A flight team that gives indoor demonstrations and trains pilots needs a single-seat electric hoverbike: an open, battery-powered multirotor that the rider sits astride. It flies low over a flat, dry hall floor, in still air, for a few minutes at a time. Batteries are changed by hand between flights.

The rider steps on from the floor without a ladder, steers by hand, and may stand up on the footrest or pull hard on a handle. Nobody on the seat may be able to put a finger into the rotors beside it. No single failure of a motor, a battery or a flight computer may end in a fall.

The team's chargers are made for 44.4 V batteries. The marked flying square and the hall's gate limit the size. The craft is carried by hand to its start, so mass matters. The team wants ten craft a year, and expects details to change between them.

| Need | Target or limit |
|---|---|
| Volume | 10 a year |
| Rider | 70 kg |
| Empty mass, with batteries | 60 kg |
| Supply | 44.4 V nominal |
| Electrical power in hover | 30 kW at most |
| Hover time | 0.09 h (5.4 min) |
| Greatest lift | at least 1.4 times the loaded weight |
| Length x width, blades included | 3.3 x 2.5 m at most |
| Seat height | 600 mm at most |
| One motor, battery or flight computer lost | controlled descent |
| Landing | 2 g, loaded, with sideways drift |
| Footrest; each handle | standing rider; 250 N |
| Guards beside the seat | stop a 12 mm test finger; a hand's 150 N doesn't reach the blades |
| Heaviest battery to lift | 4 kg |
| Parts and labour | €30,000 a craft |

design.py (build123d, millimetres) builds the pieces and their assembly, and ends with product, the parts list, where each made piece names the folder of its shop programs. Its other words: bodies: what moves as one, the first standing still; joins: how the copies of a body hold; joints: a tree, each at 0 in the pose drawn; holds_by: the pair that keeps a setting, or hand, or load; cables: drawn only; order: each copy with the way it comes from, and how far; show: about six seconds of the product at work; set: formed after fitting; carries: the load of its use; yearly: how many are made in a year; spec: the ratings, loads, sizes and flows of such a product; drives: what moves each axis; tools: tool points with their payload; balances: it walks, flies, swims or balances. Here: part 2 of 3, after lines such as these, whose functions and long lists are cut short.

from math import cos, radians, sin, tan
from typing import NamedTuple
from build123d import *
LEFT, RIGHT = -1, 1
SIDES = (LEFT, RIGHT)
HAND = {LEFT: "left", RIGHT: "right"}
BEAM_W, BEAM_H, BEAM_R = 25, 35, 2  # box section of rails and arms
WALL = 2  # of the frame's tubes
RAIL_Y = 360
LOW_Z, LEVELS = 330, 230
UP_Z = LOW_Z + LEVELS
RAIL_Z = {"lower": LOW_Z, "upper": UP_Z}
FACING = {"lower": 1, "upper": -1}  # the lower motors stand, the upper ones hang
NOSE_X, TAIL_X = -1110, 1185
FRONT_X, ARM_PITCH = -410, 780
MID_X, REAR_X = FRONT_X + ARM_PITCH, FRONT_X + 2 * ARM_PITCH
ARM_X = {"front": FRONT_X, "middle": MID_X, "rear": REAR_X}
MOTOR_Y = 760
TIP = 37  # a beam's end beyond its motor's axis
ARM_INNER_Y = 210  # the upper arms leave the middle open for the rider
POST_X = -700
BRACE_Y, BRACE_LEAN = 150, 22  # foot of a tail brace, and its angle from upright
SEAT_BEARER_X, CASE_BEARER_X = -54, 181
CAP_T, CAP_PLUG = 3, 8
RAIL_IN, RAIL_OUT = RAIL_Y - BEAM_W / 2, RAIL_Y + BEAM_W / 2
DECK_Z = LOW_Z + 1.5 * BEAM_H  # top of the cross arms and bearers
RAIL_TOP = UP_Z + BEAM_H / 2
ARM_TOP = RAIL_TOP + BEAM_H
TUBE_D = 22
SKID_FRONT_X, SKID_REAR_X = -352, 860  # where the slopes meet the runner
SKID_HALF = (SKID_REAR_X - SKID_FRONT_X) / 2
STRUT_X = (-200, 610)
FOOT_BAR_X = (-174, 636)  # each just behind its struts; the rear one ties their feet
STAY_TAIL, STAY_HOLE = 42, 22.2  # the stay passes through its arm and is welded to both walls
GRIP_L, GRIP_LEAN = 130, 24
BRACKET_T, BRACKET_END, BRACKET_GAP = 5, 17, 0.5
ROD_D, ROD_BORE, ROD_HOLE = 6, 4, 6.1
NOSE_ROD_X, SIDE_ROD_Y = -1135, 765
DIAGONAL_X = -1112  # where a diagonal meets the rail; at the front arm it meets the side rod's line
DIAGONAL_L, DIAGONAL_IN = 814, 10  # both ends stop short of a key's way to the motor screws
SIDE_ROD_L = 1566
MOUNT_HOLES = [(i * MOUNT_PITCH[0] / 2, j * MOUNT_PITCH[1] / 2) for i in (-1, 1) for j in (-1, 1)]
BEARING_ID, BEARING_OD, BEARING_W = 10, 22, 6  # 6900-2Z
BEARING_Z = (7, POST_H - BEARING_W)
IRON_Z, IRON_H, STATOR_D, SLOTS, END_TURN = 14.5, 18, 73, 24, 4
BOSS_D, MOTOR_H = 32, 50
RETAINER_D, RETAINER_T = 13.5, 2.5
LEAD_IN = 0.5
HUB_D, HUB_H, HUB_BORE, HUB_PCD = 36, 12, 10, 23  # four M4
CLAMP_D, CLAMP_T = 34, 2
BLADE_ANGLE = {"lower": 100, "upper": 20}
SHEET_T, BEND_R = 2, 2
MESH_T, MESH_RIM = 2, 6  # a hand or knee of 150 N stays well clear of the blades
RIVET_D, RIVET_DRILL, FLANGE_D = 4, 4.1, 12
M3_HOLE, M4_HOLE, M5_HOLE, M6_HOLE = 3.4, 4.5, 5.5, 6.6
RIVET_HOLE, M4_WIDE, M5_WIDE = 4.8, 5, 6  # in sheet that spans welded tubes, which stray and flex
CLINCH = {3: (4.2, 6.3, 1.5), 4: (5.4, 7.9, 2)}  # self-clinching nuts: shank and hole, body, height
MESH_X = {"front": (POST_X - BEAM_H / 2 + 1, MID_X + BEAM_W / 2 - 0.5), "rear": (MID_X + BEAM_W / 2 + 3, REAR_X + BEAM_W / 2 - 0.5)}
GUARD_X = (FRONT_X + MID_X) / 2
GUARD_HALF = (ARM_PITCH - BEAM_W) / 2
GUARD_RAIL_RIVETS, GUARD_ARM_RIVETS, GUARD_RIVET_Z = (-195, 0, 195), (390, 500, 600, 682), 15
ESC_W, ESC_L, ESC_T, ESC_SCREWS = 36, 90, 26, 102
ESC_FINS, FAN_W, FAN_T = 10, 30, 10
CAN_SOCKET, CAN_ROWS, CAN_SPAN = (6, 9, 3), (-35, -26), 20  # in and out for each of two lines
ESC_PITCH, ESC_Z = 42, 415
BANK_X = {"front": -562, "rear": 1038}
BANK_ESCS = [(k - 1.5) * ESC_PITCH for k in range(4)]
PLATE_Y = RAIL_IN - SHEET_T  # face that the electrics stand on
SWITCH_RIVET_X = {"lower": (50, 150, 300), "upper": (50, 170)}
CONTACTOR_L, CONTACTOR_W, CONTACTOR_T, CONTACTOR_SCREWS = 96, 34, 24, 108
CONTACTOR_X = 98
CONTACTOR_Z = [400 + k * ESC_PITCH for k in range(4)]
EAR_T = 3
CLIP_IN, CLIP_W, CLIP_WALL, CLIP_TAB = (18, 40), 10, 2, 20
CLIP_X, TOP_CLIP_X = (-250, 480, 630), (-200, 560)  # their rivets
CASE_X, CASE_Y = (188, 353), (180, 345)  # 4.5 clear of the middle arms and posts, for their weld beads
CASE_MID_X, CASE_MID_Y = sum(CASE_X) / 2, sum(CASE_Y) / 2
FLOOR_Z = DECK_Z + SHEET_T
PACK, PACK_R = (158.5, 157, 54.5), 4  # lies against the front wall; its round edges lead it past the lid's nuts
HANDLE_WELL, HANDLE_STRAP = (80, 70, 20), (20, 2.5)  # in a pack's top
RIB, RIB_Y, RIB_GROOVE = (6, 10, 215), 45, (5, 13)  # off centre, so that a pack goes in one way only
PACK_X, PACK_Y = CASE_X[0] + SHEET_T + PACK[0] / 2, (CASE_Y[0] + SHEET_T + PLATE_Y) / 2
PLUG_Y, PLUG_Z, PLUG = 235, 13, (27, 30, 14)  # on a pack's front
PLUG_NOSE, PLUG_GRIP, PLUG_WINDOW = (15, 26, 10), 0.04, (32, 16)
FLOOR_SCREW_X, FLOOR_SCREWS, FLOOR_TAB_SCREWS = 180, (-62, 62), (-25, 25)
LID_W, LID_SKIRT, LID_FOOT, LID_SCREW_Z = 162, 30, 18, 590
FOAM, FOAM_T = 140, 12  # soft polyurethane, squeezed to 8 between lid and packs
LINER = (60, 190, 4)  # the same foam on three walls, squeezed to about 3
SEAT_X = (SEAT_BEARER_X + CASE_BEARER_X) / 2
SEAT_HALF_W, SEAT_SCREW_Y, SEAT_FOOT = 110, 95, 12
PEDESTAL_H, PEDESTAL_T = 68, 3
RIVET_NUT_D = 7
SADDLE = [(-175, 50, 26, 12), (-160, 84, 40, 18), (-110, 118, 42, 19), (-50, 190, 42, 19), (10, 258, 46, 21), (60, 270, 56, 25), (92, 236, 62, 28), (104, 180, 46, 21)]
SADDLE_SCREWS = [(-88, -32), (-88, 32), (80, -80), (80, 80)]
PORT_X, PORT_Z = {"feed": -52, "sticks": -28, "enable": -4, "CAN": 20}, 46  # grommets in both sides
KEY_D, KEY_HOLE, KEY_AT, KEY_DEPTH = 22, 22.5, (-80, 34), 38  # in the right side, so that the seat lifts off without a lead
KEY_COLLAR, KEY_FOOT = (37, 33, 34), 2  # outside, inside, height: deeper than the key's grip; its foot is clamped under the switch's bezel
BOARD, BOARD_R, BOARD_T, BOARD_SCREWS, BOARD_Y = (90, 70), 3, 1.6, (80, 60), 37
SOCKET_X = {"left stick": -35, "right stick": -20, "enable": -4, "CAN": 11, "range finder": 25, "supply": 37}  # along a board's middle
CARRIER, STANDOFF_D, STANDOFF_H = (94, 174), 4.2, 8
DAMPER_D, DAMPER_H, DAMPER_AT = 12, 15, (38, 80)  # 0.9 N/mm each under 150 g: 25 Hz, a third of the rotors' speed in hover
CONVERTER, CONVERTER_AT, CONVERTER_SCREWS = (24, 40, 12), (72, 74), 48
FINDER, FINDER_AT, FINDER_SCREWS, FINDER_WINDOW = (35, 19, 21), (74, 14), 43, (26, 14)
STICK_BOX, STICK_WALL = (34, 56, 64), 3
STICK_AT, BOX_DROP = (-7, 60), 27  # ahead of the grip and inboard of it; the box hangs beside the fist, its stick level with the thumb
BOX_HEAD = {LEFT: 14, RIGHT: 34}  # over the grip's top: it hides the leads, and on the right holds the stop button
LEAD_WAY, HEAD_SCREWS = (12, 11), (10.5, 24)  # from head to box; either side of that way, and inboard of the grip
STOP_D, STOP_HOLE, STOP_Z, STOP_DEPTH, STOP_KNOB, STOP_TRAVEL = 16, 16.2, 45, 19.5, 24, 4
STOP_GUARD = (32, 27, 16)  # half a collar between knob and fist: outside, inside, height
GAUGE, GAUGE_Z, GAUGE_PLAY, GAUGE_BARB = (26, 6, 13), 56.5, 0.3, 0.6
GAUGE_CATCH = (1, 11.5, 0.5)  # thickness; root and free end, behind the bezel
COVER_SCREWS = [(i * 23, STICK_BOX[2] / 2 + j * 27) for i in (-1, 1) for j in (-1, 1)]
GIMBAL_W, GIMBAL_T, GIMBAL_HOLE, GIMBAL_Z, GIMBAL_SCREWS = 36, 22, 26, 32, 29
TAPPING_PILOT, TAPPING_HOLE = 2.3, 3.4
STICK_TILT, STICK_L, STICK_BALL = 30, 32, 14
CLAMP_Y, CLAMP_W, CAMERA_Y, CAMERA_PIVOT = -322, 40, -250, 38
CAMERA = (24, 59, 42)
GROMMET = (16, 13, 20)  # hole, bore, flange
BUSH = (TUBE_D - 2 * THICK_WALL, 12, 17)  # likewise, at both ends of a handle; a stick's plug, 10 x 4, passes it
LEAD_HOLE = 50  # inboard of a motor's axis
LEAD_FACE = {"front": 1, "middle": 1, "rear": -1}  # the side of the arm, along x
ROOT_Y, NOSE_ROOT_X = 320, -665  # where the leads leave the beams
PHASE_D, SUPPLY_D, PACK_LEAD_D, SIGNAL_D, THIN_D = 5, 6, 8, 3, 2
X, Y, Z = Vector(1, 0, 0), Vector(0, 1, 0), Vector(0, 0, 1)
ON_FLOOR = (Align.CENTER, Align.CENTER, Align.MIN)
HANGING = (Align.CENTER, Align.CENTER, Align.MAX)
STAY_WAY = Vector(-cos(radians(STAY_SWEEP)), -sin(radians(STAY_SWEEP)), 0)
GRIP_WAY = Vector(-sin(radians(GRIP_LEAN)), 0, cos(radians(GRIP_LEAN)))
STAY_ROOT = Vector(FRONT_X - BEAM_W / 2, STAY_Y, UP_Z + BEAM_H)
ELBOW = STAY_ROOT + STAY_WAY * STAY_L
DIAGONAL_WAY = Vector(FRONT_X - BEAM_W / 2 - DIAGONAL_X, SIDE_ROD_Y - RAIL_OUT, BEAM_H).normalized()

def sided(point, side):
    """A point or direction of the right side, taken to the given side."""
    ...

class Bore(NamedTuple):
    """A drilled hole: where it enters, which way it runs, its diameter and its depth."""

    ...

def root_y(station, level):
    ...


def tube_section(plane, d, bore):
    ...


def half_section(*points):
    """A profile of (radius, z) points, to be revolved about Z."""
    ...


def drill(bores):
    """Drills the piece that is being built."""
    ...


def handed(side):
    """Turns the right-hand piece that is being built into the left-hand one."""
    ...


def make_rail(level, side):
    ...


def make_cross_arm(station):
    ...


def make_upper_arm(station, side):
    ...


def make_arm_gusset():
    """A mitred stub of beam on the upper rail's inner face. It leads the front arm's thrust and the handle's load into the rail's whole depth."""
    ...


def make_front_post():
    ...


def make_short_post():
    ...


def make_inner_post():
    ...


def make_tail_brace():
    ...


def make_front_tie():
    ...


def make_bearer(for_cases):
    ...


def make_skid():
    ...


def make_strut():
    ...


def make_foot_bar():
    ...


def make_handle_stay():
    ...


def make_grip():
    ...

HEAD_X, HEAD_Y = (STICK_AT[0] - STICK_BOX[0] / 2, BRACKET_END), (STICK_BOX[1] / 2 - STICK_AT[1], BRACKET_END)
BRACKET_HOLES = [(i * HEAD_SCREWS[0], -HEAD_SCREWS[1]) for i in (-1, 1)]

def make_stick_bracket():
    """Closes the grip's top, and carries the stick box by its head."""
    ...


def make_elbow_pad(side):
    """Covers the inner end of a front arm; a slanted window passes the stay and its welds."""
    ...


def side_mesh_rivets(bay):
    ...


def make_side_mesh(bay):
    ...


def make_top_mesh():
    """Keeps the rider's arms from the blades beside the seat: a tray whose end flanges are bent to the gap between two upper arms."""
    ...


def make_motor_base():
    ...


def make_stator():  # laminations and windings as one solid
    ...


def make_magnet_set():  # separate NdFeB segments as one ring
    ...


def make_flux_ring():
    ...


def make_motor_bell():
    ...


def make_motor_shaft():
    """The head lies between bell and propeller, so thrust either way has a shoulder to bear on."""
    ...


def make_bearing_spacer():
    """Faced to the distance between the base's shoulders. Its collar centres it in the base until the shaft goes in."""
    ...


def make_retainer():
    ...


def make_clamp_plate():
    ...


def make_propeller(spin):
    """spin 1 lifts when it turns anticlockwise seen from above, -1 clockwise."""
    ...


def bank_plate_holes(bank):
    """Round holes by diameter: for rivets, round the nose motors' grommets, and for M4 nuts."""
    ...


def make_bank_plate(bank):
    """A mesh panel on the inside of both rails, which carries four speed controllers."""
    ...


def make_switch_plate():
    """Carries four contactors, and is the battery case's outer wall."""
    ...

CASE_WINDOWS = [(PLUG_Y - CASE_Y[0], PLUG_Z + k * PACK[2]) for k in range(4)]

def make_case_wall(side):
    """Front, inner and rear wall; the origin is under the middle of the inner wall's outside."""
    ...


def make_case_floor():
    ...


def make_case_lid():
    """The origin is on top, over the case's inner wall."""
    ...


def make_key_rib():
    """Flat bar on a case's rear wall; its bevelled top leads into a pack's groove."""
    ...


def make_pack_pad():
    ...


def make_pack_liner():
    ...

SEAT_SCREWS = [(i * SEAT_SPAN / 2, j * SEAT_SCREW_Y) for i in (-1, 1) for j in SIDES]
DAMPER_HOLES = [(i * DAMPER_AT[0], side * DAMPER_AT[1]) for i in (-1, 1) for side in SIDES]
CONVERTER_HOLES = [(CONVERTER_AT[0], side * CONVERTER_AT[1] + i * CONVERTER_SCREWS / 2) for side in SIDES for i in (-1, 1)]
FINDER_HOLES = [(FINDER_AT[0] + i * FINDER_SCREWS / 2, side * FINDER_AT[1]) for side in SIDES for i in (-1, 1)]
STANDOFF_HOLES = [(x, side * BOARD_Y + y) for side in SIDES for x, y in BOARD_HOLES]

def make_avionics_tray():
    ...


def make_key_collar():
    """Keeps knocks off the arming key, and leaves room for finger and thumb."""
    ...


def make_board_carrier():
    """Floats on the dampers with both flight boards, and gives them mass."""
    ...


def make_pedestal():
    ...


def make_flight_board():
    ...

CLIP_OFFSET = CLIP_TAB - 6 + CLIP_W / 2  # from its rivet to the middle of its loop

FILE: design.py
def make_loom_clip():
    """The origin is at its rivet; the wires run along x."""
    with BuildPart() as clip:
        with BuildSketch(Plane.YZ.offset(CLIP_OFFSET)):
            with Locations((0, CLIP_IN[1] / 2 + CLIP_WALL)):
                RectangleRounded(CLIP_IN[0] + 2 * CLIP_WALL, CLIP_IN[1] + 2 * CLIP_WALL, 4)
                RectangleRounded(*CLIP_IN, 2, mode=Mode.SUBTRACT)
        extrude(amount=CLIP_W / 2, both=True)
        with BuildSketch():
            with Locations((-6, 0)):
                Rectangle(CLIP_TAB + CLIP_W, 14, align=(Align.MIN, Align.CENTER))
            Circle(RIVET_HOLE / 2, mode=Mode.SUBTRACT)
        extrude(amount=CLIP_WALL)
    return clip.part


# ================================================================ stick boxes
GIMBAL_HOLES = [(i * GIMBAL_SCREWS / 2, j * GIMBAL_SCREWS / 2) for i in (-1, 1) for j in (-1, 1)]


def make_stick_housing(side):
    """Open toward the nose; the stick and the gauge look out of the back, at the rider. The head is open below, over the grip."""
    (d, w, h), grip, tall = STICK_BOX, Vector(-STICK_AT[0], STICK_AT[1], BOX_DROP), BOX_HEAD[side]
    (x0, x1), (y0, y1), corner = HEAD_X, HEAD_Y, (Align.MAX, Align.MAX, Align.MIN)
    with BuildPart() as housing:
        with BuildSketch(Plane.YZ.offset(-d / 2)):
            with Locations((0, h / 2)):
                RectangleRounded(w, h, 4)
        extrude(amount=d)
        fillet(housing.faces().sort_by(Axis.X)[-1].edges(), 1.5)
        with BuildSketch(Plane(grip)):
            with Locations((x1, y1)):
                RectangleRounded(x1 - x0, y1 - y0 + STICK_WALL + 2, 4, align=Align.MAX)
        extrude(amount=tall)
        with BuildSketch(Plane.YZ.offset(-d / 2)):
            with Locations((0, h / 2)):
                Rectangle(w - 2 * STICK_WALL, h - 2 * STICK_WALL)
            with Locations(*COVER_SCREWS):
                Circle(4, mode=Mode.SUBTRACT)
        extrude(amount=d - STICK_WALL, mode=Mode.SUBTRACT)
        with Locations(grip + Vector(x1 - STICK_WALL, y1 - STICK_WALL)):
            Box(x1 - x0 - 2 * STICK_WALL, 2 * y1 - STICK_WALL, tall - STICK_WALL, align=corner, mode=Mode.SUBTRACT)
        with Locations(grip + X * LEAD_WAY[0] / 2):
            Box(LEAD_WAY[0], STICK_AT[1], LEAD_WAY[1], align=corner, mode=Mode.SUBTRACT)
        with Locations((d / 2, 0, GAUGE_Z)):
            Box(4 * STICK_WALL, GAUGE[0] + GAUGE_PLAY, GAUGE[1] + GAUGE_PLAY, mode=Mode.SUBTRACT)
        drill([
            Bore(Vector(d / 2, 0, GIMBAL_Z), -X, GIMBAL_HOLE, STICK_WALL + 1),
            *[Bore(Vector(d / 2, y, GIMBAL_Z + z), -X, TAPPING_HOLE, STICK_WALL + 1) for y, z in GIMBAL_HOLES],
            *[Bore(Vector(-d / 2, y, z), X, TAPPING_PILOT, 10) for y, z in COVER_SCREWS],
            *[Bore(grip + Vector(spot), Z, TAPPING_PILOT, 9.5) for spot in BRACKET_HOLES],
        ])
        if side == RIGHT:
            stop = Vector(grip.X + x1, grip.Y, STOP_Z)
            drill([Bore(stop, -X, STOP_HOLE, STICK_WALL + 1)])
            with BuildSketch(Plane(stop - X * STICK_WALL, x_dir=Y, z_dir=X)):
                Circle(STOP_GUARD[0] / 2)
                Circle(STOP_GUARD[1] / 2, mode=Mode.SUBTRACT)
                split(bisect_by=Plane.XZ)
            extrude(amount=STICK_WALL + STOP_GUARD[2])
        handed(side)
    return housing.part


def make_stick_cover():
    with BuildPart() as cover:
        with BuildSketch():
            with Locations((0, STICK_BOX[2] / 2)):
                RectangleRounded(*STICK_BOX[1:], 4)
            with Locations(*COVER_SCREWS):
                Circle(TAPPING_HOLE / 2, mode=Mode.SUBTRACT)
        extrude(amount=SHEET_T)
    return cover.part


# ================================================================ bought units, outsides only
def make_gimbal():
    with BuildPart() as gimbal:
        Box(GIMBAL_W, GIMBAL_W, GIMBAL_T, align=HANGING)
        with Locations(Z * -4):
            Sphere(STICK_BALL / 2 + 0.1, mode=Mode.SUBTRACT)
        with Locations(*GIMBAL_HOLES):
            Hole(TAPPING_PILOT / 2, 9)
    return gimbal.part


def make_thumb_stick():
    with BuildPart() as stick:
        Sphere(STICK_BALL / 2)
        revolve(half_section((0, 0), (1.75, 0), (1.75, STICK_L - 13), (3.5, STICK_L - 11), (4.5, STICK_L - 2), (4.5, STICK_L), (0, STICK_L)))
    return stick.part


def make_finned_unit(length, width, height, screws, hole, fins=0, fin_h=4):
    """A potted unit along x with an ear at each end."""
    with BuildPart() as unit:
        Box(length, width, height, align=ON_FLOOR)
        fillet(unit.edges().filter_by(Axis.X).group_by(Axis.Z)[-1], 2)
        with BuildSketch():
            SlotCenterToCenter(screws, 2.5 * hole)
            with Locations((-screws / 2, 0), (screws / 2, 0)):
                Circle(hole / 2, mode=Mode.SUBTRACT)
        extrude(amount=EAR_T)
        if fins:
            with Locations((length / 8, 0, height)):
                with GridLocations(0, 4, 1, fins):
                    Box(length * 0.65, 2, fin_h, align=HANGING, mode=Mode.SUBTRACT)
    return unit.part


def make_speed_controller():
    """The rotors' wash doesn't reach inside the rails, so it has a fan on its fins."""
    with BuildPart() as controller:
        add(make_finned_unit(ESC_L, ESC_W, ESC_T, ESC_SCREWS, M4_HOLE, fins=7, fin_h=ESC_FINS))
        with BuildSketch(Plane((ESC_L / 8, 0, ESC_T))):
            RectangleRounded(FAN_W, FAN_W, 3)
            Circle(FAN_W / 2 - 1.5, mode=Mode.SUBTRACT)
            Circle(FAN_W / 4 - 1)
            with PolarLocations(0, 2, 45, 180):
                Rectangle(FAN_W, 2)
        extrude(amount=FAN_T)
        with Locations(*[(x, i * CAN_SPAN / 2, ESC_T) for x in CAN_ROWS for i in (-1, 1)]):
            Box(*CAN_SOCKET, align=ON_FLOOR)
    return controller.part


def make_contactor():
    return make_finned_unit(CONTACTOR_L, CONTACTOR_W, CONTACTOR_T, CONTACTOR_SCREWS, M4_HOLE)


def make_converter():
    return make_finned_unit(CONVERTER[1] - 2, CONVERTER[0], CONVERTER[2], CONVERTER_SCREWS, M3_HOLE, fins=4)


def make_range_finder():
    """Its two lenses look down."""
    with BuildPart() as finder:
        add(make_finned_unit(*FINDER, FINDER_SCREWS, M3_HOLE))
        with GridLocations(FINDER_WINDOW[0] / 2, 0, 2, 1):
            Hole(5, 1.5)
    return finder.part


def make_gauge():
    """Five lamps behind a bezel, and at each end a catch that springs from the back; the panel's face is z = 0."""
    end, behind, (t, root, tip) = GAUGE[0] / 2, -STICK_WALL - 0.1, GAUGE_CATCH
    with BuildPart() as gauge:
        Box(*GAUGE, align=HANGING)
        Box(GAUGE[0] + 2, GAUGE[1] + 2, 1.5, align=ON_FLOOR)
        with BuildSketch(Plane.XZ):
            Polygon((end, behind), (end, behind - 3), (end + GAUGE_BARB, behind), align=None)
            mirror(about=Plane.YZ)
        extrude(amount=GAUGE[1] / 2, both=True)
        with BuildSketch(Plane.XZ):
            Polygon((end, 0), (end - 2 * t, 0), (end - 2 * t, -root), (end - t, -root), (end - t, -tip), (end, -tip), align=None)
            mirror(about=Plane.YZ)
        extrude(amount=GAUGE[1] / 2, both=True, mode=Mode.SUBTRACT)
        with Locations(Z * 1.5):
            with GridLocations(5, 0, 5, 1):
                Box(4, 4, 0.5, align=HANGING, mode=Mode.SUBTRACT)
    return gauge.part


def make_battery_pack():
    """Lifted by the strap across the well in its top. Sockets are moulded into its front on both sides of the middle, so that one pack fits either case."""
    with BuildPart() as pack:
        Box(*PACK, align=ON_FLOOR)
        fillet(pack.edges(), PACK_R)
        with BuildSketch(Plane.XY.offset(PACK[2])):
            RectangleRounded(*HANDLE_WELL[:2], 8)
        extrude(amount=-HANDLE_WELL[2], mode=Mode.SUBTRACT)
        with Locations(Z * (PACK[2] - 1)):
            Box(HANDLE_WELL[0], *HANDLE_STRAP, align=HANGING)
        with Locations((PACK[0] / 2, RIB_Y)):
            Box(2 * RIB_GROOVE[0], RIB_GROOVE[1], PACK[2], align=ON_FLOOR, mode=Mode.SUBTRACT)
        with Locations(*[(-PACK[0] / 2, side * (PACK_Y - PLUG_Y), PLUG_Z) for side in SIDES]):
            Box(2 * (PLUG_NOSE[0] - SHEET_T), *[size - PLUG_GRIP for size in PLUG_NOSE[1:]], mode=Mode.SUBTRACT)
    return pack.part


def make_pack_plug():
    with BuildPart() as plug:
        Box(*PLUG, align=(Align.MAX, Align.CENTER, Align.CENTER))
        fillet(plug.edges().filter_by(Axis.X), 3)
        Box(*PLUG_NOSE, align=(Align.MIN, Align.CENTER, Align.CENTER))
    return plug.part


def make_saddle():
    with BuildPart() as saddle:
        for x, width, height, corner in SADDLE:
            with BuildSketch(Plane.YZ.offset(x)) as section:
                Rectangle(width, height, align=(Align.CENTER, Align.MIN))
                fillet(section.vertices().group_by(Axis.Y)[-1], corner)
        loft()
        with Locations(*SADDLE_SCREWS):
            Hole(3, 14)
    return saddle.part


def make_key_switch():
    """Bezel, M22 x 1.5 neck and contact block of a 22 mm operator; the panel's face is z = 0."""
    with BuildPart() as switch:
        revolve(half_section((0, -KEY_DEPTH), (10, -KEY_DEPTH), (10, -16), (KEY_D / 2, -16), (KEY_D / 2, 0), (14.5, 0), (14.5, 3), (13, 5), (6.05, 5), (6.05, -14), (0, -14)))
    return switch.part


def make_stop_switch():
    """The same of a 16 mm operator, with an M16 x 1 neck."""
    with BuildPart() as switch:
        revolve(half_section((0, -STOP_DEPTH), (7.5, -STOP_DEPTH), (7.5, -10), (STOP_D / 2, -10), (STOP_D / 2, 0), (11, 0), (11, 3), (4.05, 3), (4.05, -10), (0, -10)))
    return switch.part


def make_stop_knob():
    r, foot, under = STOP_KNOB / 2, STOP_TRAVEL - 10, STOP_TRAVEL + 3
    with BuildPart() as knob:
        revolve(half_section((0, foot), (4, foot), (4, under), (r - 3, under), (r, under + 3), (r, under + 6), (r - 4, under + 8.5), (0, under + 9)))
    return knob.part


def make_arming_key():
    with BuildPart() as key:
        with Locations(Z * -14):
            Cylinder(6, 20, align=ON_FLOOR)
        with BuildSketch(Plane.XZ):
            with Locations((0, 18)):
                RectangleRounded(20, 20, 6)
            with Locations((0, 7)):
                Rectangle(7, 6)
        extrude(amount=1.2, both=True)
    return key.part


def make_panel_nut(d, flats, height):
    with BuildPart() as nut:
        with BuildSketch():
            RegularPolygon(flats / 2, 6, major_radius=False)
            Circle(d / 2, mode=Mode.SUBTRACT)
        extrude(amount=height)
    return nut.part


def make_damper():
    with BuildPart() as damper:
        revolve(half_section((0, -4), (1.5, -4), (1.5, 0), (DAMPER_D / 2, 0), (DAMPER_D / 2, DAMPER_H), (1.5, DAMPER_H), (1.5, DAMPER_H - 5.5), (0, DAMPER_H - 5.5)))
    return damper.part


def make_camera_clamp():
    """Spring jaws over the arm's top (z = 0), two handles, and a pivot arm that reaches inboard."""
    jaw, reach = BEAM_W / 2, CAMERA_Y - CLAMP_Y
    with BuildPart() as clamp:
        with BuildSketch(Plane.XZ):
            Polygon((0, 0), (jaw, 0), (jaw, -30), (jaw + 4, -30), (jaw + 7, -6), (jaw + 2, 12), (10, 20), (0, 20), align=None)
            mirror(about=Plane.YZ)
        extrude(amount=CLAMP_W / 2, both=True)
        with BuildSketch(Plane.XZ):
            Polygon((3, 16), (10, 16), (17, 44), (17, 66), (11, 66), (10, 44), align=None)
            mirror(about=Plane.YZ)
        extrude(amount=CLAMP_W / 4, both=True)
        with BuildSketch(Plane.YZ):
            Polygon((CLAMP_W / 2 - 6, 3), (reach + 8, 10), (reach + 8, 25), (reach - 20, 25), (CLAMP_W / 2 - 6, 18), align=None)
        extrude(amount=8, both=True)
        with BuildSketch(Plane.XZ.offset(-reach)):
            with Locations((0, CAMERA_PIVOT - 8)):
                SlotCenterToCenter(16, 15, rotation=90)
        extrude(amount=8, both=True)
        with Locations((0, reach, CAMERA_PIVOT - 9)):
            Box(20, 4, 20, align=ON_FLOOR, mode=Mode.SUBTRACT)
        drill([Bore(Vector(0, reach, CAMERA_PIVOT), Y, 5, 10), Bore(Vector(0, reach + 8, CAMERA_PIVOT), Y, M5_HOLE, 7)])
    return clamp.part


def make_camera():
    """The origin is at its pivot."""
    d, w, h = CAMERA
    with BuildPart() as camera:
        with Locations(Z * 16):
            Box(d, w, h, align=ON_FLOOR)
        fillet(camera.edges(), 4)
        with Locations((-d / 2, -12, 16 + h * 0.6)):
            Cylinder(11, 12, rotation=(0, 90, 0))
        with Locations((0, 14, 16 + h)):
            Cylinder(5, 4)
        with BuildSketch(Plane.XZ):
            with Locations((0, 7)):
                SlotCenterToCenter(14, 15, rotation=90)
            Circle(M5_HOLE / 2, mode=Mode.SUBTRACT)
        extrude(amount=2, both=True)
    return camera.part


def make_thumb_screw():
    with BuildPart() as screw:
        revolve(half_section((0, -16), (2.5, -16), (2.5, 0), (5, 0), (5, 12), (9, 14), (9, 22), (0, 23)))
    return screw.part


def make_rod(length):
    with BuildPart() as rod:
        extrude(tube_section(Plane.XY, ROD_D, ROD_BORE), length)
    return rod.part


def make_end_cap():  # drawn size on size, without the ribs that grip
    with BuildPart() as cap:
        with BuildSketch():
            RectangleRounded(BEAM_W, BEAM_H, BEAM_R)
        extrude(amount=CAP_T)
        chamfer(cap.faces().sort_by(Axis.Z)[-1].edges(), 1)
        Box(BEAM_W - 2 * WALL, BEAM_H - 2 * WALL, CAP_PLUG, align=HANGING)
        chamfer(cap.faces().sort_by(Axis.Z)[0].edges(), LEAD_IN)
        Box(BEAM_W - 4 * WALL, BEAM_H - 4 * WALL, CAP_PLUG, align=HANGING, mode=Mode.SUBTRACT)
    return cap.part


def make_grommet():
    hole, bore, flange = [d / 2 for d in GROMMET]
    with BuildPart() as grommet:
        revolve(half_section((bore, 1.5), (bore, -WALL - 1.5), (flange - 1, -WALL - 1.5), (flange, -WALL), (hole, -WALL), (hole, 0), (flange, 0), (flange - 1, 1.5)))
    return grommet.part


def make_lead_bush():  # drawn size on size, without the ribs that grip
    hole, bore, flange = [d / 2 for d in BUSH]
    with BuildPart() as bush:
        revolve(half_section((bore + 1, 1.5), (bore, 0.5), (bore, -6), (hole - LEAD_IN, -6), (hole, LEAD_IN - 6), (hole, 0), (flange, 0), (flange, 1.5)))
    return bush.part


def make_bearing_ring(bore, outside):  # without balls and shields
    with BuildPart() as ring:
        extrude(tube_section(Plane.XY, outside, bore), BEARING_W)
    return ring.part


def make_blind_rivet(flange, grip):
    """As set, with its bulb behind the wall."""
    r = RIVET_D / 2
    with BuildPart() as rivet:
        revolve(half_section((0, 1.5), (r, 1.5), (flange / 2, 0.4), (flange / 2, 0), (r, 0), (r, -grip), (2.8, -grip), (2.8, -grip - 1.5), (r, -grip - 2.5), (r, -grip - 3.5), (0, -grip - 3.5)))
    return rivet.part


def make_clinch_nut(d):
    shank, body, height = CLINCH[d]
    with BuildPart() as nut:
        revolve(half_section((d / 2, -0.9), (shank / 2, -0.9), (shank / 2, 0), (body / 2, 0), (body / 2, height), (d / 2, height)))
    return nut.part


def make_standoff():
    with BuildPart() as standoff:
        extrude(tube_section(Plane.XY, STANDOFF_D, 3), STANDOFF_H)
    return standoff.part


def make_rivet_nut():
    """As set: the thread lies beyond the part that bulges. Its thin head sinks into the hole's edge and isn't drawn"""
    with BuildPart() as nut:
        revolve(half_section((2.8, 0), (2.8, -4), (2.5, -4), (2.5, -10), (RIVET_NUT_D / 2, -10), (RIVET_NUT_D / 2, -WALL - 1.5), (4.5, -WALL - 1), (4.5, -WALL), (RIVET_NUT_D / 2, -WALL), (RIVET_NUT_D / 2, 0)))
    return nut.part


def make_screw(d, length, head_d, head_h, key, domed=True):
    with BuildPart() as screw:
        crown = [(head_d / 2, 0.15 * head_h), (0.42 * head_d, 0.55 * head_h), (0.22 * head_d, head_h)] if domed else [(head_d / 2, head_h)]
        revolve(half_section((0, -length), (0.4 * d, -length), (d / 2, 0.12 * d - length), (d / 2, 0), (head_d / 2, 0), *crown, (0, head_h)))
        with BuildSketch(Plane.XY.offset(head_h)):
            RegularPolygon(key / 2, 6, major_radius=False)
        extrude(amount=-0.55 * head_h, mode=Mode.SUBTRACT)
    return screw.part


def make_hexagon_screw(d, length, flats, head_h):  # ISO 4017
    with BuildPart() as screw:
        with BuildSketch():
            RegularPolygon(flats / 2, 6, major_radius=False)
        extrude(amount=head_h)
        revolve(half_section((0, -length), (0.4 * d, -length), (d / 2, 0.12 * d - length), (d / 2, 0), (0, 0)))
    return screw.part


def make_button_screw(d, length):  # ISO 7380
    return make_screw(d, length, 1.9 * d if d < 6 else 10.5, 0.55 * d, {3: 2, 4: 2.5, 5: 3, 6: 4}[d])


# ================================================================ where each copy sits
def seat(at, way, x_dir=None):
    """The place whose z looks along `way`."""
    return Location(Plane(Vector(at), x_dir=x_dir, z_dir=Vector(way)))


class Station(NamedTuple):
    """One motor: where it meets its beam, the ways inboard and toward its leads, and its sense seen from above."""

    station: str
    side: int
    level: str
    at: Vector
    inboard: Vector
    lead_face: Vector
    spin: int

    @property
    def name(self):
        return f"{self.station} {HAND[self.side]} {self.level} rotor"

    @property
    def axis(self):
        return Z * FACING[self.level]

    def point(self, inboard, across, along):
        return self.at + self.inboard * inboard + self.lead_face * across + self.axis * along

    def fixed(self, z=0, x=0, y=0):
        return seat(self.at, self.axis, self.inboard) * Pos(x, y, z)

    def turning(self, z=0):
        return seat(self.at + self.axis * z, self.axis, X.rotate(Axis.Z, BLADE_ANGLE[self.level] - 40 * self.side))

    def propeller(self):
        return Pos(self.point(0, 0, MOTOR_H + HUB_H / 2)) * Rot(Z=BLADE_ANGLE[self.level] - 40 * self.side)


def place_motor(number, station, side, level):
    spin = (-1) ** number * side * FACING[level]  # neighbours oppose each other, and so do the two of a pair
    face = RAIL_Z[level] + FACING[level] * BEAM_H / 2
    if station == "nose":
        return Station(station, side, level, Vector(NOSE_X, side * RAIL_Y, face), X, Y * -side, spin)
    return Station(station, side, level, Vector(ARM_X[station], side * MOTOR_Y, face + BEAM_H), Y * -side, X * LEAD_FACE[station], spin)


MOTORS = [place_motor(n, station, side, level) for n, station in enumerate(("nose", *ARM_X)) for side in SIDES for level in RAIL_Z]


def grip_top(side):
    return seat(sided(ELBOW + GRIP_WAY * GRIP_L, side), GRIP_WAY, Y.cross(GRIP_WAY))


def from_elbow(side, arriving, leaving):
    """A handle's tube that leaves the elbow, its mitre turned to the other one."""
    return seat(sided(ELBOW, side), sided(leaving, side), sided(arriving - leaving * arriving.dot(leaving), side))


def stick_box(side):
    return grip_top(side) * Pos(STICK_AT[0], -side * STICK_AT[1], BRACKET_T - BOX_DROP)


def gimbal_place(side):
    return stick_box(side) * seat((STICK_BOX[0] / 2 - STICK_WALL, 0, GIMBAL_Z), X, Y)


def upright(x, y, z, thickness, side):
    """A flat piece that stands along the craft, from y outward on the given side."""
    return seat((x, y + thickness if side == RIGHT else -y, z), -Y, X)


def half_turn(side):
    return Rot(Z=180 if side == LEFT else 0)


def on_plate(x, z, side, x_dir=None, lift=0):
    return seat((x, side * (PLATE_Y - lift), z), Y * -side, x_dir)


def esc_x(bank):
    """The controllers of a bank, the one nearest the seat first."""
    return sorted((BANK_X[bank] + x for x in BANK_ESCS), key=abs)


TRAY = Pos(SEAT_X, 0, DECK_Z)
PEDESTAL = TRAY * Pos(Z=SHEET_T)
CARRIER_PLACE = PEDESTAL * Pos(Z=DAMPER_H)
KEY_PLACE = PEDESTAL * seat((KEY_AT[0], SEAT_HALF_W + KEY_FOOT, KEY_AT[1]), Y, X)
STOP_PLACE = stick_box(RIGHT) * seat((HEAD_X[1] - STICK_AT[0], STICK_AT[1], STOP_Z), X, Y)
GAUGES = [stick_box(side) * seat((STICK_BOX[0] / 2, 0, GAUGE_Z), X, Y) for side in SIDES]
STAY_END = STAY_ROOT - STAY_WAY * STAY_TAIL
CAMERA_PLACE = Pos(REAR_X, CAMERA_Y, ARM_TOP + CAMERA_PIVOT)
ARM_Z = {level: z + BEAM_H for level, z in RAIL_Z.items()}

# place, and the tube that takes it
CAPS = [
    *[(seat((x, side * RAIL_Y, z), X * way, Y), f"{level.title()} rail {HAND[side]}-1") for level, z in RAIL_Z.items() for side in SIDES for x, way in ((NOSE_X - TIP, -1), (TAIL_X, 1))],
    *[(seat((x, side * (MOTOR_Y + TIP), ARM_Z["lower"]), Y * side, X), f"{station.title()} cross arm-1") for station, x in ARM_X.items() for side in SIDES],
    *[(seat((x, side * (MOTOR_Y + TIP), ARM_Z["upper"]), Y * side, X), f"{station.title()} arm {HAND[side]}-1") for station, x in ARM_X.items() for side in SIDES],
    *[(seat((REAR_X, side * ARM_INNER_Y, ARM_Z["upper"]), Y * -side, X), f"Rear arm {HAND[side]}-1") for side in SIDES],
    *[(seat((x, side * (RAIL_OUT - CAP_T), ARM_Z["lower"]), Y * side, X), name) for x, name in ((SEAT_BEARER_X, "Seat bearer-1"), (CASE_BEARER_X, "Case bearer-1")) for side in SIDES],
]
GROMMETS = [
    *[seat(m.point(LEAD_HOLE, BEAM_W / 2, -BEAM_H / 2), m.lead_face) for m in MOTORS],
    *[seat((NOSE_ROOT_X, side * RAIL_IN, z), Y * -side) for side in SIDES for z in RAIL_Z.values()],
    *[seat((m.at.X, m.side * root_y(m.station, m.level), m.at.Z), m.axis) for m in MOTORS if m.station != "nose"],
]
TRAY_GROMMETS = [PEDESTAL * seat((x, side * SEAT_HALF_W, PORT_Z), Y * side) for side in SIDES for x in PORT_X.values()]
BUSHES = [
    *[(grip_top(side) * Pos(Z=BRACKET_T), f"Stick bracket-{n}") for n, side in enumerate(SIDES, 1)],
    *[(seat(sided(STAY_END, side), sided(-STAY_WAY, side)), f"Handle stay-{n}") for n, side in enumerate(SIDES, 1)],
]
SIDE_RIVETS = [seat((x, side * (RAIL_OUT + MESH_T), LOW_Z + z), Y * side) for side in SIDES for bay in MESH_X for x, z in side_mesh_rivets(bay)]
TOP_RIVETS = [
    *[seat((GUARD_X + x, side * RAIL_Y, RAIL_TOP + MESH_T), Z) for side in SIDES for x in GUARD_RAIL_RIVETS],
    *[seat((GUARD_X + i * (GUARD_HALF - MESH_T), side * y, RAIL_TOP + GUARD_RIVET_Z), X * -i) for side in SIDES for i in (-1, 1) for y in GUARD_ARM_RIVETS],
]
BANK_RIVETS = [on_plate(x, LOW_Z + z, side) for side in SIDES for bank in BANK_X for x, z in bank_plate_holes(bank)[RIVET_HOLE]]
MESH_RIVETS = SIDE_RIVETS + TOP_RIVETS + BANK_RIVETS
CLIPS = [seat((x, side * RAIL_IN, LOW_Z), Y * -side, X) for side in SIDES for x in CLIP_X]
TOP_CLIPS = [seat((x, side * RAIL_Y, UP_Z - BEAM_H / 2), -Z, X) for side in SIDES for x in TOP_CLIP_X]
PLATE_RIVETS = [*[on_plate(x, z, side) for side in SIDES for level, z in RAIL_Z.items() for x in SWITCH_RIVET_X[level]], *[clip * Pos(Z=CLIP_WALL) for clip in CLIPS + TOP_CLIPS]]
CASE_NUTS = [
    *[(seat((FLOOR_SCREW_X, side * (CASE_MID_Y + y), DECK_Z), Z), "Case bearer-1") for side in SIDES for y in FLOOR_SCREWS],
    *[(seat((MID_X + BEAM_W / 2, side * (CASE_MID_Y + y), ARM_Z["lower"]), X), "Middle cross arm-1") for side in SIDES for y in FLOOR_TAB_SCREWS],
]
LINERS = [
    (seat(sided((x, y, FLOOR_Z + LINER[1] / 2 + 5), side), sided(way, side), Z.cross(sided(way, side))), sheet)
    for n, (side, hand) in enumerate(HAND.items(), 1)
    for x, y, way, sheet in (
        (PACK_X, CASE_Y[0] + SHEET_T, Y, f"Case wall {hand}-1"), (CASE_X[1] - SHEET_T, PACK_Y, -X, f"Case wall {hand}-1"), (PACK_X, PLATE_Y, -Y, f"Switch plate-{n}"))
]
CASE_SCREWS = [place * Pos(Z=SHEET_T) for place, _ in CASE_NUTS]
RIVET_NUTS = [*[(TRAY * Pos(x, y), "Seat bearer-1" if x < 0 else "Case bearer-1") for x, y in SEAT_SCREWS], *CASE_NUTS]
ESCS = [on_plate(x, ESC_Z, side, Z) for side in SIDES for bank in BANK_X for x in esc_x(bank)]
CONTACTORS = [on_plate(CONTACTOR_X, z, side, X) for side in SIDES for z in CONTACTOR_Z]
CONVERTERS = [PEDESTAL * Pos(CONVERTER_AT[0], side * CONVERTER_AT[1]) * Rot(Z=90 * side) for side in SIDES]
UNIT_SCREWS = [unit * Pos(i * pitch / 2, 0, EAR_T) for units, pitch in ((ESCS, ESC_SCREWS), (CONTACTORS, CONTACTOR_SCREWS)) for unit in units for i in (-1, 1)]
LID_SCREWS = [seat((CASE_MID_X, side * y, LID_SCREW_Z), Y * side * way) for side in SIDES for y, way in ((CASE_Y[0] - SHEET_T, -1), (RAIL_IN + SHEET_T, 1))]
# each nut lies on the far face of the sheet from its screw
PLATE_NUTS = [
    *[screw * Pos(Z=-EAR_T - SHEET_T) * Rot(X=180) for screw in UNIT_SCREWS],
    *[screw * Pos(Z=-2 * SHEET_T) * Rot(X=180) for screw in LID_SCREWS],
]
NUT_SHEETS = [
    *[f"{bank.title()} controller plate-{n}" for n in (1, 2) for bank in BANK_X for _ in range(2 * len(BANK_ESCS))],
    *[f"Switch plate-{n}" for n in (1, 2) for _ in range(2 * len(CONTACTOR_Z))],
    *[sheet for n, hand in enumerate(HAND.values(), 1) for sheet in (f"Case wall {hand}-1", f"Switch plate-{n}")],
]
TRAY_NUTS = [TRAY * seat((x, y, 0), -Z) for x, y in DAMPER_HOLES + CONVERTER_HOLES + FINDER_HOLES]
# the first four hold the carrier
BOARD_SCREW_PLACES = [*[CARRIER_PLACE * Pos(x, y, SHEET_T) for x, y in DAMPER_HOLES], *[CARRIER_PLACE * Pos(x, y, STANDOFF_H + BOARD_T) for x, y in STANDOFF_HOLES]]
CONVERTER_SCREW_PLACES = [PEDESTAL * Pos(x, y, EAR_T) for x, y in CONVERTER_HOLES + FINDER_HOLES]
SADDLE_SCREW_PLACES = [PEDESTAL * seat((x, y, PEDESTAL_H - PEDESTAL_T), -Z) for x, y in SADDLE_SCREWS]


def stick_screws(side):
    """Four for the gimbal and four for the cover."""
    return [
        *[gimbal_place(side) * Pos(x, y, STICK_WALL) for x, y in GIMBAL_HOLES],
        *[stick_box(side) * seat((-STICK_BOX[0] / 2 - SHEET_T, y, z), -X) for y, z in COVER_SCREWS],
    ]


def diagonal_place(side, z):
    return seat(sided(Vector(DIAGONAL_X, RAIL_OUT, z) - DIAGONAL_WAY * DIAGONAL_IN, side), sided(DIAGONAL_WAY, side))


if __name__ == "__main__":
    front_post, short_post, inner_post, brace = make_front_post(), make_short_post(), make_inner_post(), make_tail_brace()
    skid, strut, foot_bar, stay, grip, bracket, gusset = make_skid(), make_strut(), make_foot_bar(), make_handle_stay(), make_grip(), make_stick_bracket(), make_arm_gusset()
    front_mesh, rear_mesh, top_mesh = make_side_mesh("front"), make_side_mesh("rear"), make_top_mesh()
    base, stator, magnets, ring, bell, shaft = make_motor_base(), make_stator(), make_magnet_set(), make_flux_ring(), make_motor_bell(), make_motor_shaft()
    inner_ring, outer_ring = make_bearing_ring(BEARING_ID, 13.8), make_bearing_ring(14.4, BEARING_OD)
    spacer, retainer, clamp_plate, propeller = make_bearing_spacer(), make_retainer(), make_clamp_plate(), {spin: make_propeller(spin) for spin in (1, -1)}
    front_plate, rear_plate, switch_plate = make_bank_plate("front"), make_bank_plate("rear"), make_switch_plate()
    floor, lid, pack_pad, liner, pack, plug = make_case_floor(), make_case_lid(), make_pack_pad(), make_pack_liner(), make_battery_pack(), make_pack_plug()
    cover, gimbal, stick, gauge = make_stick_cover(), make_gimbal(), make_thumb_stick(), make_gauge()
    board, standoff, finder, rib = make_flight_board(), make_standoff(), make_range_finder(), make_key_rib()
    controller, contactor, converter, clip, damper = make_speed_controller(), make_contactor(), make_converter(), make_loom_clip(), make_damper()
    nose_rod, diagonal_rod, side_rod, cap = make_rod(2 * RAIL_OUT), make_rod(DIAGONAL_L), make_rod(SIDE_ROD_L), make_end_cap()
    grommet, bush, propeller_screw = make_grommet(), make_lead_bush(), make_hexagon_screw(4, 20, 7, 2.8)

    mesh_rivet, plate_rivet, rivet_nut = make_blind_rivet(FLANGE_D, MESH_T + WALL), make_blind_rivet(2 * RIVET_D, SHEET_T + WALL), make_rivet_nut()
    motor_screw, (tapping_screw, bracket_screw) = make_screw(4, 8, 7, 4, 3, domed=False), [make_screw(2.9, length, 5.5, 2.4, 2) for length in (9.5, 13)]
    button = {size: make_button_screw(*size) for size in ((3, 6), (3, 8), (4, 6), (4, 8), (5, 10), (5, 12), (5, 16), (6, 12))}
    clinch_nut = {d: make_clinch_nut(d) for d in CLINCH}

    assembly = Compound(children=[
        Pos(0, -RAIL_Y, LOW_Z) * make_rail("lower", LEFT),  # Lower rail left-1
        Pos(0, RAIL_Y, LOW_Z) * make_rail("lower", RIGHT),  # Lower rail right-1
        Pos(0, -RAIL_Y, UP_Z) * make_rail("upper", LEFT),  # Upper rail left-1
        Pos(0, RAIL_Y, UP_Z) * make_rail("upper", RIGHT),  # Upper rail right-1
        Pos(FRONT_X, 0, ARM_Z["lower"]) * make_cross_arm("front"),  # Front cross arm-1
        Pos(MID_X, 0, ARM_Z["lower"]) * make_cross_arm("middle"),  # Middle cross arm-1
        Pos(REAR_X, 0, ARM_Z["lower"]) * make_cross_arm("rear"),  # Rear cross arm-1
        Pos(FRONT_X, 0, ARM_Z["upper"]) * make_upper_arm("front", LEFT),  # Front arm left-1
        Pos(FRONT_X, 0, ARM_Z["upper"]) * make_upper_arm("front", RIGHT),  # Front arm right-1
        Pos(MID_X, 0, ARM_Z["upper"]) * make_upper_arm("middle", LEFT),  # Middle arm left-1
        Pos(MID_X, 0, ARM_Z["upper"]) * make_upper_arm("middle", RIGHT),  # Middle arm right-1
        Pos(REAR_X, 0, ARM_Z["upper"]) * make_upper_arm("rear", LEFT),  # Rear arm left-1
        Pos(REAR_X, 0, ARM_Z["upper"]) * make_upper_arm("rear", RIGHT),  # Rear arm right-1
        Pos(SEAT_BEARER_X, 0, ARM_Z["lower"]) * make_bearer(False),  # Seat bearer-1
        Pos(CASE_BEARER_X, 0, ARM_Z["lower"]) * make_bearer(True),  # Case bearer-1
        Pos(POST_X, 0, LOW_Z + LEVELS / 2) * make_front_tie(),  # Front tie-1
        *[Pos(POST_X, side * RAIL_Y, LOW_Z + BEAM_H / 2) * half_turn(side) * front_post for side in SIDES],  # Front post
        *[Pos(x, side * RAIL_Y, DECK_Z) * half_turn(side) * short_post for x in (MID_X, REAR_X) for side in SIDES],  # Short post
        *[Pos(MID_X, side * (CASE_Y[0] + BEAM_H / 2), DECK_Z) * half_turn(side) * inner_post for side in SIDES],  # Inner post
        *[Pos(REAR_X, side * BRACE_Y, DECK_Z) * half_turn(side) * Rot(X=-BRACE_LEAN) * brace for side in SIDES],  # Tail brace
        *[seat((FRONT_X, side * RAIL_IN, UP_Z), Y * -side, X * -side) * gusset for side in SIDES],  # Arm gusset
        *[Pos(SKID_FRONT_X + SKID_HALF, side * RAIL_Y, TUBE_D / 2) * skid for side in SIDES],  # Skid
        *[Pos(x, side * RAIL_Y, TUBE_D / 2) * strut for side in SIDES for x in STRUT_X],  # Strut
        *[Pos(x, 0, TUBE_D / 2) * foot_bar for x in FOOT_BAR_X],  # Foot bar
        *[from_elbow(side, -GRIP_WAY, -STAY_WAY) * stay for side in SIDES],  # Handle stay
        *[from_elbow(side, STAY_WAY, GRIP_WAY) * grip for side in SIDES],  # Grip
        grip_top(LEFT) * Pos(Z=BRACKET_T) * Rot(X=180) * bracket,  # Stick bracket-1
        grip_top(RIGHT) * bracket,  # Stick bracket-2
        Pos(FRONT_X, -ARM_INNER_Y, ARM_Z["upper"]) * make_elbow_pad(LEFT),  # Elbow pad left-1
        Pos(FRONT_X, ARM_INNER_Y, ARM_Z["upper"]) * make_elbow_pad(RIGHT),  # Elbow pad right-1
        *[place * cap for place, _ in CAPS],  # End cap
        *[seat((NOSE_ROD_X, -RAIL_OUT, z), Y) * nose_rod for z in RAIL_Z.values()],  # Nose rod
        *[diagonal_place(side, z) * diagonal_rod for side in SIDES for z in RAIL_Z.values()],  # Diagonal rod
        *[seat((REAR_X + BEAM_W / 2, side * SIDE_ROD_Y, z), -X) * side_rod for side in SIDES for z in ARM_Z.values()],  # Side rod
        *[upright(0, RAIL_OUT, LOW_Z, MESH_T, side) * front_mesh for side in SIDES],  # Front mesh
        *[upright(0, RAIL_OUT, LOW_Z, MESH_T, side) * rear_mesh for side in SIDES],  # Rear mesh
        *[Pos(GUARD_X, side * RAIL_Y, RAIL_TOP) * half_turn(side) * top_mesh for side in SIDES],  # Top mesh
        *[place * mesh_rivet for place in MESH_RIVETS],  # Mesh rivet
        *[m.fixed() * base for m in MOTORS],  # Motor base
        *[m.fixed() * stator for m in MOTORS],  # Stator
        *[m.fixed(z) * outer_ring for m in MOTORS for z in BEARING_Z],  # Bearing outer ring
        *[m.turning(z) * inner_ring for m in MOTORS for z in BEARING_Z],  # Bearing inner ring
        *[m.turning() * bell for m in MOTORS],  # Motor bell
        *[m.turning() * ring for m in MOTORS],  # Flux ring
        *[m.turning() * magnets for m in MOTORS],  # Magnet set
        *[m.turning() * shaft for m in MOTORS],  # Motor shaft
        *[m.turning(BEARING_Z[0] + BEARING_W) * spacer for m in MOTORS],  # Bearing spacer
        *[m.turning(BEARING_Z[0] - RETAINER_T) * retainer for m in MOTORS],  # Retainer
        *[m.turning(BEARING_Z[0] - RETAINER_T) * Rot(X=180) * button[5, 10] for m in MOTORS],  # Retainer screw
        *[m.propeller() * propeller[1] for m in MOTORS if m.spin == 1],  # Anticlockwise propeller
        *[m.propeller() * propeller[-1] for m in MOTORS if m.spin == -1],  # Clockwise propeller
        *[m.turning(MOTOR_H + HUB_H) * clamp_plate for m in MOTORS],  # Clamp plate
        *[m.turning(MOTOR_H + HUB_H + CLAMP_T) * spot * propeller_screw for m in MOTORS for spot in PolarLocations(HUB_PCD / 2, 4, 45)],  # Propeller screw
        *[m.fixed(-WALL, x, y) * Rot(X=180) * motor_screw for m in MOTORS for x, y in MOUNT_HOLES],  # Motor screw
        *[place * grommet for place in GROMMETS + TRAY_GROMMETS],  # Grommet
        *[place * bush for place, _ in BUSHES],  # Lead bush
        *[upright(0, PLATE_Y, LOW_Z, SHEET_T, side) * front_plate for side in SIDES],  # Front controller plate
        *[upright(0, PLATE_Y, LOW_Z, SHEET_T, side) * rear_plate for side in SIDES],  # Rear controller plate
        *[upright(0, PLATE_Y, LOW_Z, SHEET_T, side) * switch_plate for side in SIDES],  # Switch plate
        *[place * clip for place in CLIPS + TOP_CLIPS],  # Loom clip
        *[place * plate_rivet for place in PLATE_RIVETS],  # Plate rivet
        *[place * controller for place in ESCS],  # Speed controller
        *[place * contactor for place in CONTACTORS],  # Contactor
        *[place * clinch_nut[4] for place in PLATE_NUTS],  # Plate nut
        *[place * button[4, 8] for place in UNIT_SCREWS],  # Plate screw
        *[place * button[4, 6] for place in LID_SCREWS],  # Lid screw
        Pos(CASE_MID_X, -CASE_Y[0], FLOOR_Z) * make_case_wall(LEFT),  # Case wall left-1
        Pos(CASE_MID_X, CASE_Y[0], FLOOR_Z) * make_case_wall(RIGHT),  # Case wall right-1
        *[Pos(CASE_MID_X, side * CASE_MID_Y, DECK_Z) * floor for side in SIDES],  # Case floor
        *[Pos(CASE_MID_X, side * CASE_Y[0], ARM_TOP) * half_turn(side) * lid for side in SIDES],  # Case lid
        *[Pos(CASE_MID_X, side * PACK_Y, ARM_TOP - SHEET_T - FOAM_T) * pack_pad for side in SIDES],  # Pack pad
        *[place * liner for place, _ in LINERS],  # Pack liner
        *[Pos(CASE_X[1] - SHEET_T - RIB[0] / 2, side * PACK_Y + RIB_Y, FLOOR_Z) * rib for side in SIDES],  # Key rib
        *[Pos(PACK_X, side * PACK_Y, FLOOR_Z + k * PACK[2]) * pack for side in SIDES for k in range(4)],  # Battery pack
        *[Pos(CASE_X[0], side * PLUG_Y, FLOOR_Z + z) * plug for side in SIDES for _, z in CASE_WINDOWS],  # Pack plug
        *[place * button[5, 12] for place in CASE_SCREWS],  # Case screw
        *[place * rivet_nut for place, _ in RIVET_NUTS],  # Rivet nut
        TRAY * make_avionics_tray(),  # Avionics tray-1
        *[PEDESTAL * Pos(x, y) * damper for x, y in DAMPER_HOLES],  # Damper
        CARRIER_PLACE * make_board_carrier(),  # Board carrier-1
        *[CARRIER_PLACE * Pos(x, y) * standoff for x, y in STANDOFF_HOLES],  # Standoff
        *[CARRIER_PLACE * Pos(0, side * BOARD_Y, STANDOFF_H) * board for side in SIDES],  # Flight board
        *[place * converter for place in CONVERTERS],  # Converter
        *[PEDESTAL * Pos(FINDER_AT[0], side * FINDER_AT[1]) * finder for side in SIDES],  # Range finder
        *[place * clinch_nut[3] for place in TRAY_NUTS],  # Tray nut
        *[place * button[3, 6] for place in BOARD_SCREW_PLACES],  # Board screw
        *[place * button[3, 8] for place in CONVERTER_SCREW_PLACES],  # Converter screw
        PEDESTAL * make_pedestal(),  # Pedestal-1
        *[PEDESTAL * Pos(x, y, PEDESTAL_T) * button[5, 16] for x, y in SEAT_SCREWS],  # Pedestal screw
        PEDESTAL * Pos(Z=PEDESTAL_H) * make_saddle(),  # Saddle-1
        *[place * button[6, 12] for place in SADDLE_SCREW_PLACES],  # Saddle screw
        KEY_PLACE * make_key_switch(),  # Key switch-1
        KEY_PLACE * make_arming_key(),  # Arming key-1
        KEY_PLACE * Pos(Z=-KEY_FOOT) * make_key_collar(),  # Key collar-1
        KEY_PLACE * Pos(Z=-KEY_FOOT - SHEET_T) * Rot(X=180) * make_panel_nut(KEY_D, 27, 5),  # Panel nut-1
        STOP_PLACE * make_stop_switch(),  # Stop switch-1
        STOP_PLACE * make_stop_knob(),  # Stop knob-1
        STOP_PLACE * Pos(Z=-STICK_WALL) * Rot(X=180) * make_panel_nut(STOP_D, 19, 4),  # Stop nut-1
        stick_box(LEFT) * make_stick_housing(LEFT),  # Stick housing left-1
        stick_box(RIGHT) * make_stick_housing(RIGHT),  # Stick housing right-1
        *[place * gauge for place in GAUGES],  # Gauge
        *[stick_box(side) * Location(Plane.YZ.offset(-STICK_BOX[0] / 2 - SHEET_T)) * cover for side in SIDES],  # Stick cover
        *[gimbal_place(side) * gimbal for side in SIDES],  # Gimbal
        *[gimbal_place(side) * Pos(Z=-4) * stick for side in SIDES],  # Thumb stick
        *[place * tapping_screw for side in SIDES for place in stick_screws(side)],  # Stick screw
        *[grip_top(side) * seat(sided(spot, side), -Z) * bracket_screw for side in SIDES for spot in BRACKET_HOLES],  # Bracket screw
        Pos(REAR_X, CLAMP_Y, ARM_TOP) * make_camera_clamp(),  # Camera clamp-1
        CAMERA_PLACE * make_camera(),  # Camera-1
        CAMERA_PLACE * seat(Y * 8, Y) * make_thumb_screw(),  # Thumb screw-1
    ])


# ================================================================ wiring
def lay(corners, d, finish="black rubber", strands=((0, 0),), bend=0, body="frame"):
    """Wires side by side along a line of corners, each bend at over three diameters' radius."""
    corners = [Vector(c) for c in corners]
    ways = [(b - a).normalized() for a, b in zip(corners, corners[1:])]
    radius = max(bend, 3.1 * d + max(Vector(s).length for s in strands))
    across = Plane(corners[0], z_dir=ways[0]).x_dir
    stops = [(corners[0], ways[0], across)]
    for corner, before, after in zip(corners[1:], ways, ways[1:]):
        turn, pivot = before.get_angle(after), Axis((0, 0, 0), before.cross(after))
        outward = before.cross(pivot.direction)
        centre = corner - before * radius * tan(radians(turn / 2)) - outward * radius
        for angle in (0, turn / 2, turn) if turn > 40 else (0, turn):
            stops.append((centre + outward.rotate(pivot, angle) * radius, before.rotate(pivot, angle), across.rotate(pivot, angle)))
        across = stops[-1][2]
    stops.append((corners[-1], ways[-1], across))
    digits = lambda vector, n: [round(v, n) for v in vector]
    return [{"d": d, "finish": finish, "through": [[body, digits(at + side * u + way.cross(side) * v, 2), digits(way, 4)] for at, way, side in stops]} for u, v in strands]


TREFOIL = [(2.9 * cos(radians(a)), 2.9 * sin(radians(a))) for a in (0, 120, 240)]
ESC_Y = PLATE_Y - 12.5  # where the wires meet a controller's ends
ESC_TOP, ESC_FOOT = ESC_Z + ESC_L / 2, ESC_Z - ESC_L / 2
CONTACTOR_FACE = PLATE_Y - CONTACTOR_T
TAP = (CONTACTOR_X - CONTACTOR_L / 2, CONTACTOR_FACE + 9, CONTACTOR_Z[0])  # on the lowest contactor's front end
BOARD_TOP = DAMPER_H + STANDOFF_H + BOARD_T
FLANK_X = SEAT_BEARER_X + BEAM_W / 2 + 3  # the signal leads are tied along the seat bearer's rear face
POLES_OF_SUPPLY = ((1, "dark red rubber"), (-1, "black rubber"))
# the motors of each bank, from the controller nearest the seat outward
BANK_MOTORS = {
    "front": [("front", "lower"), ("front", "upper"), ("nose", "upper"), ("nose", "lower")],
    "rear": [("middle", "lower"), ("middle", "upper"), ("rear", "upper"), ("rear", "lower")],
}
# Pack k feeds controller k of the rear bank on its side, and this one of the front bank on the other side:
# the two motors lie across the craft from each other and turn opposite ways, so that its loss causes less roll and no yaw.
FRONT_PARTNER = (1, 0, 3, 2)


def phase_wires(m):
    """From the windings through a vent in the base, into the beam, along it, and out to the controller."""
    bank = "front" if m.at.X < 0 else "rear"
    x, middle, past = esc_x(bank)[BANK_MOTORS[bank].index((m.station, m.level))], -BEAM_H / 2, -1
    lead = [m.point(11.5, 27.8, IRON_Z - END_TURN), m.point(14.5, 38, middle), m.point(LEAD_HOLE, 37, middle), m.point(LEAD_HOLE, past, middle)]
    z, upper = lead[-1].Z, m.level == "upper"
    if m.station == "nose":
        way = [(NOSE_ROOT_X, RAIL_Y + 4, z), (NOSE_ROOT_X, ROOT_Y, z)]
        way += [(x, ESC_Y, ESC_TOP + 40)] if upper else [(NOSE_ROOT_X, ROOT_Y, ESC_TOP + 25), (x, ESC_Y, ESC_TOP + 25)]
    elif m.station == "middle":  # aft under the upper rail
        run = UP_Z - (31 if upper else 46)
        clip = TOP_CLIP_X[1] + CLIP_OFFSET
        way = [(MID_X, ROOT_Y, z), (MID_X, ROOT_Y, run), (MID_X + 60, ROOT_Y, run), (clip - 40, RAIL_Y, run), (clip + 20, RAIL_Y, run), (clip + 85, ESC_Y, run), (x - 60, ESC_Y, run), (x, ESC_Y, run - 15)]
    else:
        y, run = root_y(m.station, m.level), ESC_TOP + (60 if upper else 32)
        way = [(m.at.X, y, z), (m.at.X, y, run), (x, ESC_Y, run)]
    return lay([*lead, *[sided(p, m.side) for p in (*way, (x, ESC_Y, ESC_TOP))]], PHASE_D, strands=TREFOIL)


def supply_wires(side):
    """Pack to contactor, and contactor to two controllers. The front branches cross the craft tied under the seat bearer."""
    wires, loom = [], [RAIL_IN - 9.5 - 7 * k for k in range(4)]
    for k, z in enumerate(CONTACTOR_Z):
        plug_z, drop_y, lane_x = FLOOR_Z + CASE_WINDOWS[k][1], CONTACTOR_FACE - 22 - 8 * k, SEAT_BEARER_X + 7 * (k - 1.5)
        for pole, finish in POLES_OF_SUPPLY:
            x, y, run, cross = CONTACTOR_X + 24 + 7 * pole, PLUG_Y + 7 * pole, LOW_Z + 4 * pole, LOW_Z + 7 * side + 3.5 * pole
            pack = [(CASE_X[0] - PLUG[0], y, plug_z), (x, y, plug_z), (x, CONTACTOR_FACE, z)]
            x, end, y = CONTACTOR_X - 14 + 5 * pole, esc_x("rear")[k] - 8 * pole, loom[k]
            rear = [(x, CONTACTOR_FACE, z), (x, drop_y, z), (x, drop_y, run), (x + 60, drop_y, run), (x + 220, y, run), (end, y, run), (end, ESC_Y, ESC_FOOT)]
            x, end, y = CONTACTOR_X - 34 - 5 * pole, esc_x("front")[FRONT_PARTNER[k]] + 8 * pole, -loom[-1 - k]
            front = [(x, CONTACTOR_FACE, z), (x, drop_y, z), (x, drop_y, cross), (lane_x, drop_y, cross), (lane_x, y, cross), (CLIP_X[0] + 60, y, run), (end, y, run), (end, -ESC_Y, ESC_FOOT)]
            wires += [wire for route, d in ((pack, PACK_LEAD_D), (rear, SUPPLY_D), (front, SUPPLY_D)) for wire in lay([sided(p, side) for p in route], d, finish)]
    return wires


def in_tray(x, y, z):
    return (PEDESTAL * Pos(x, y, z)).position


def from_board(socket, port, near=1, shift=0):
    """Up from a socket and out through a grommet; a lead from the far board (near = -1) passes over the near board's."""
    x, y, z = SOCKET_X[socket] + shift, near * BOARD_Y, PORT_Z - 3 * near
    return [in_tray(x, y, BOARD_TOP), in_tray(x, y, z), in_tray(PORT_X[port] + shift, SEAT_HALF_W + 12, z)]
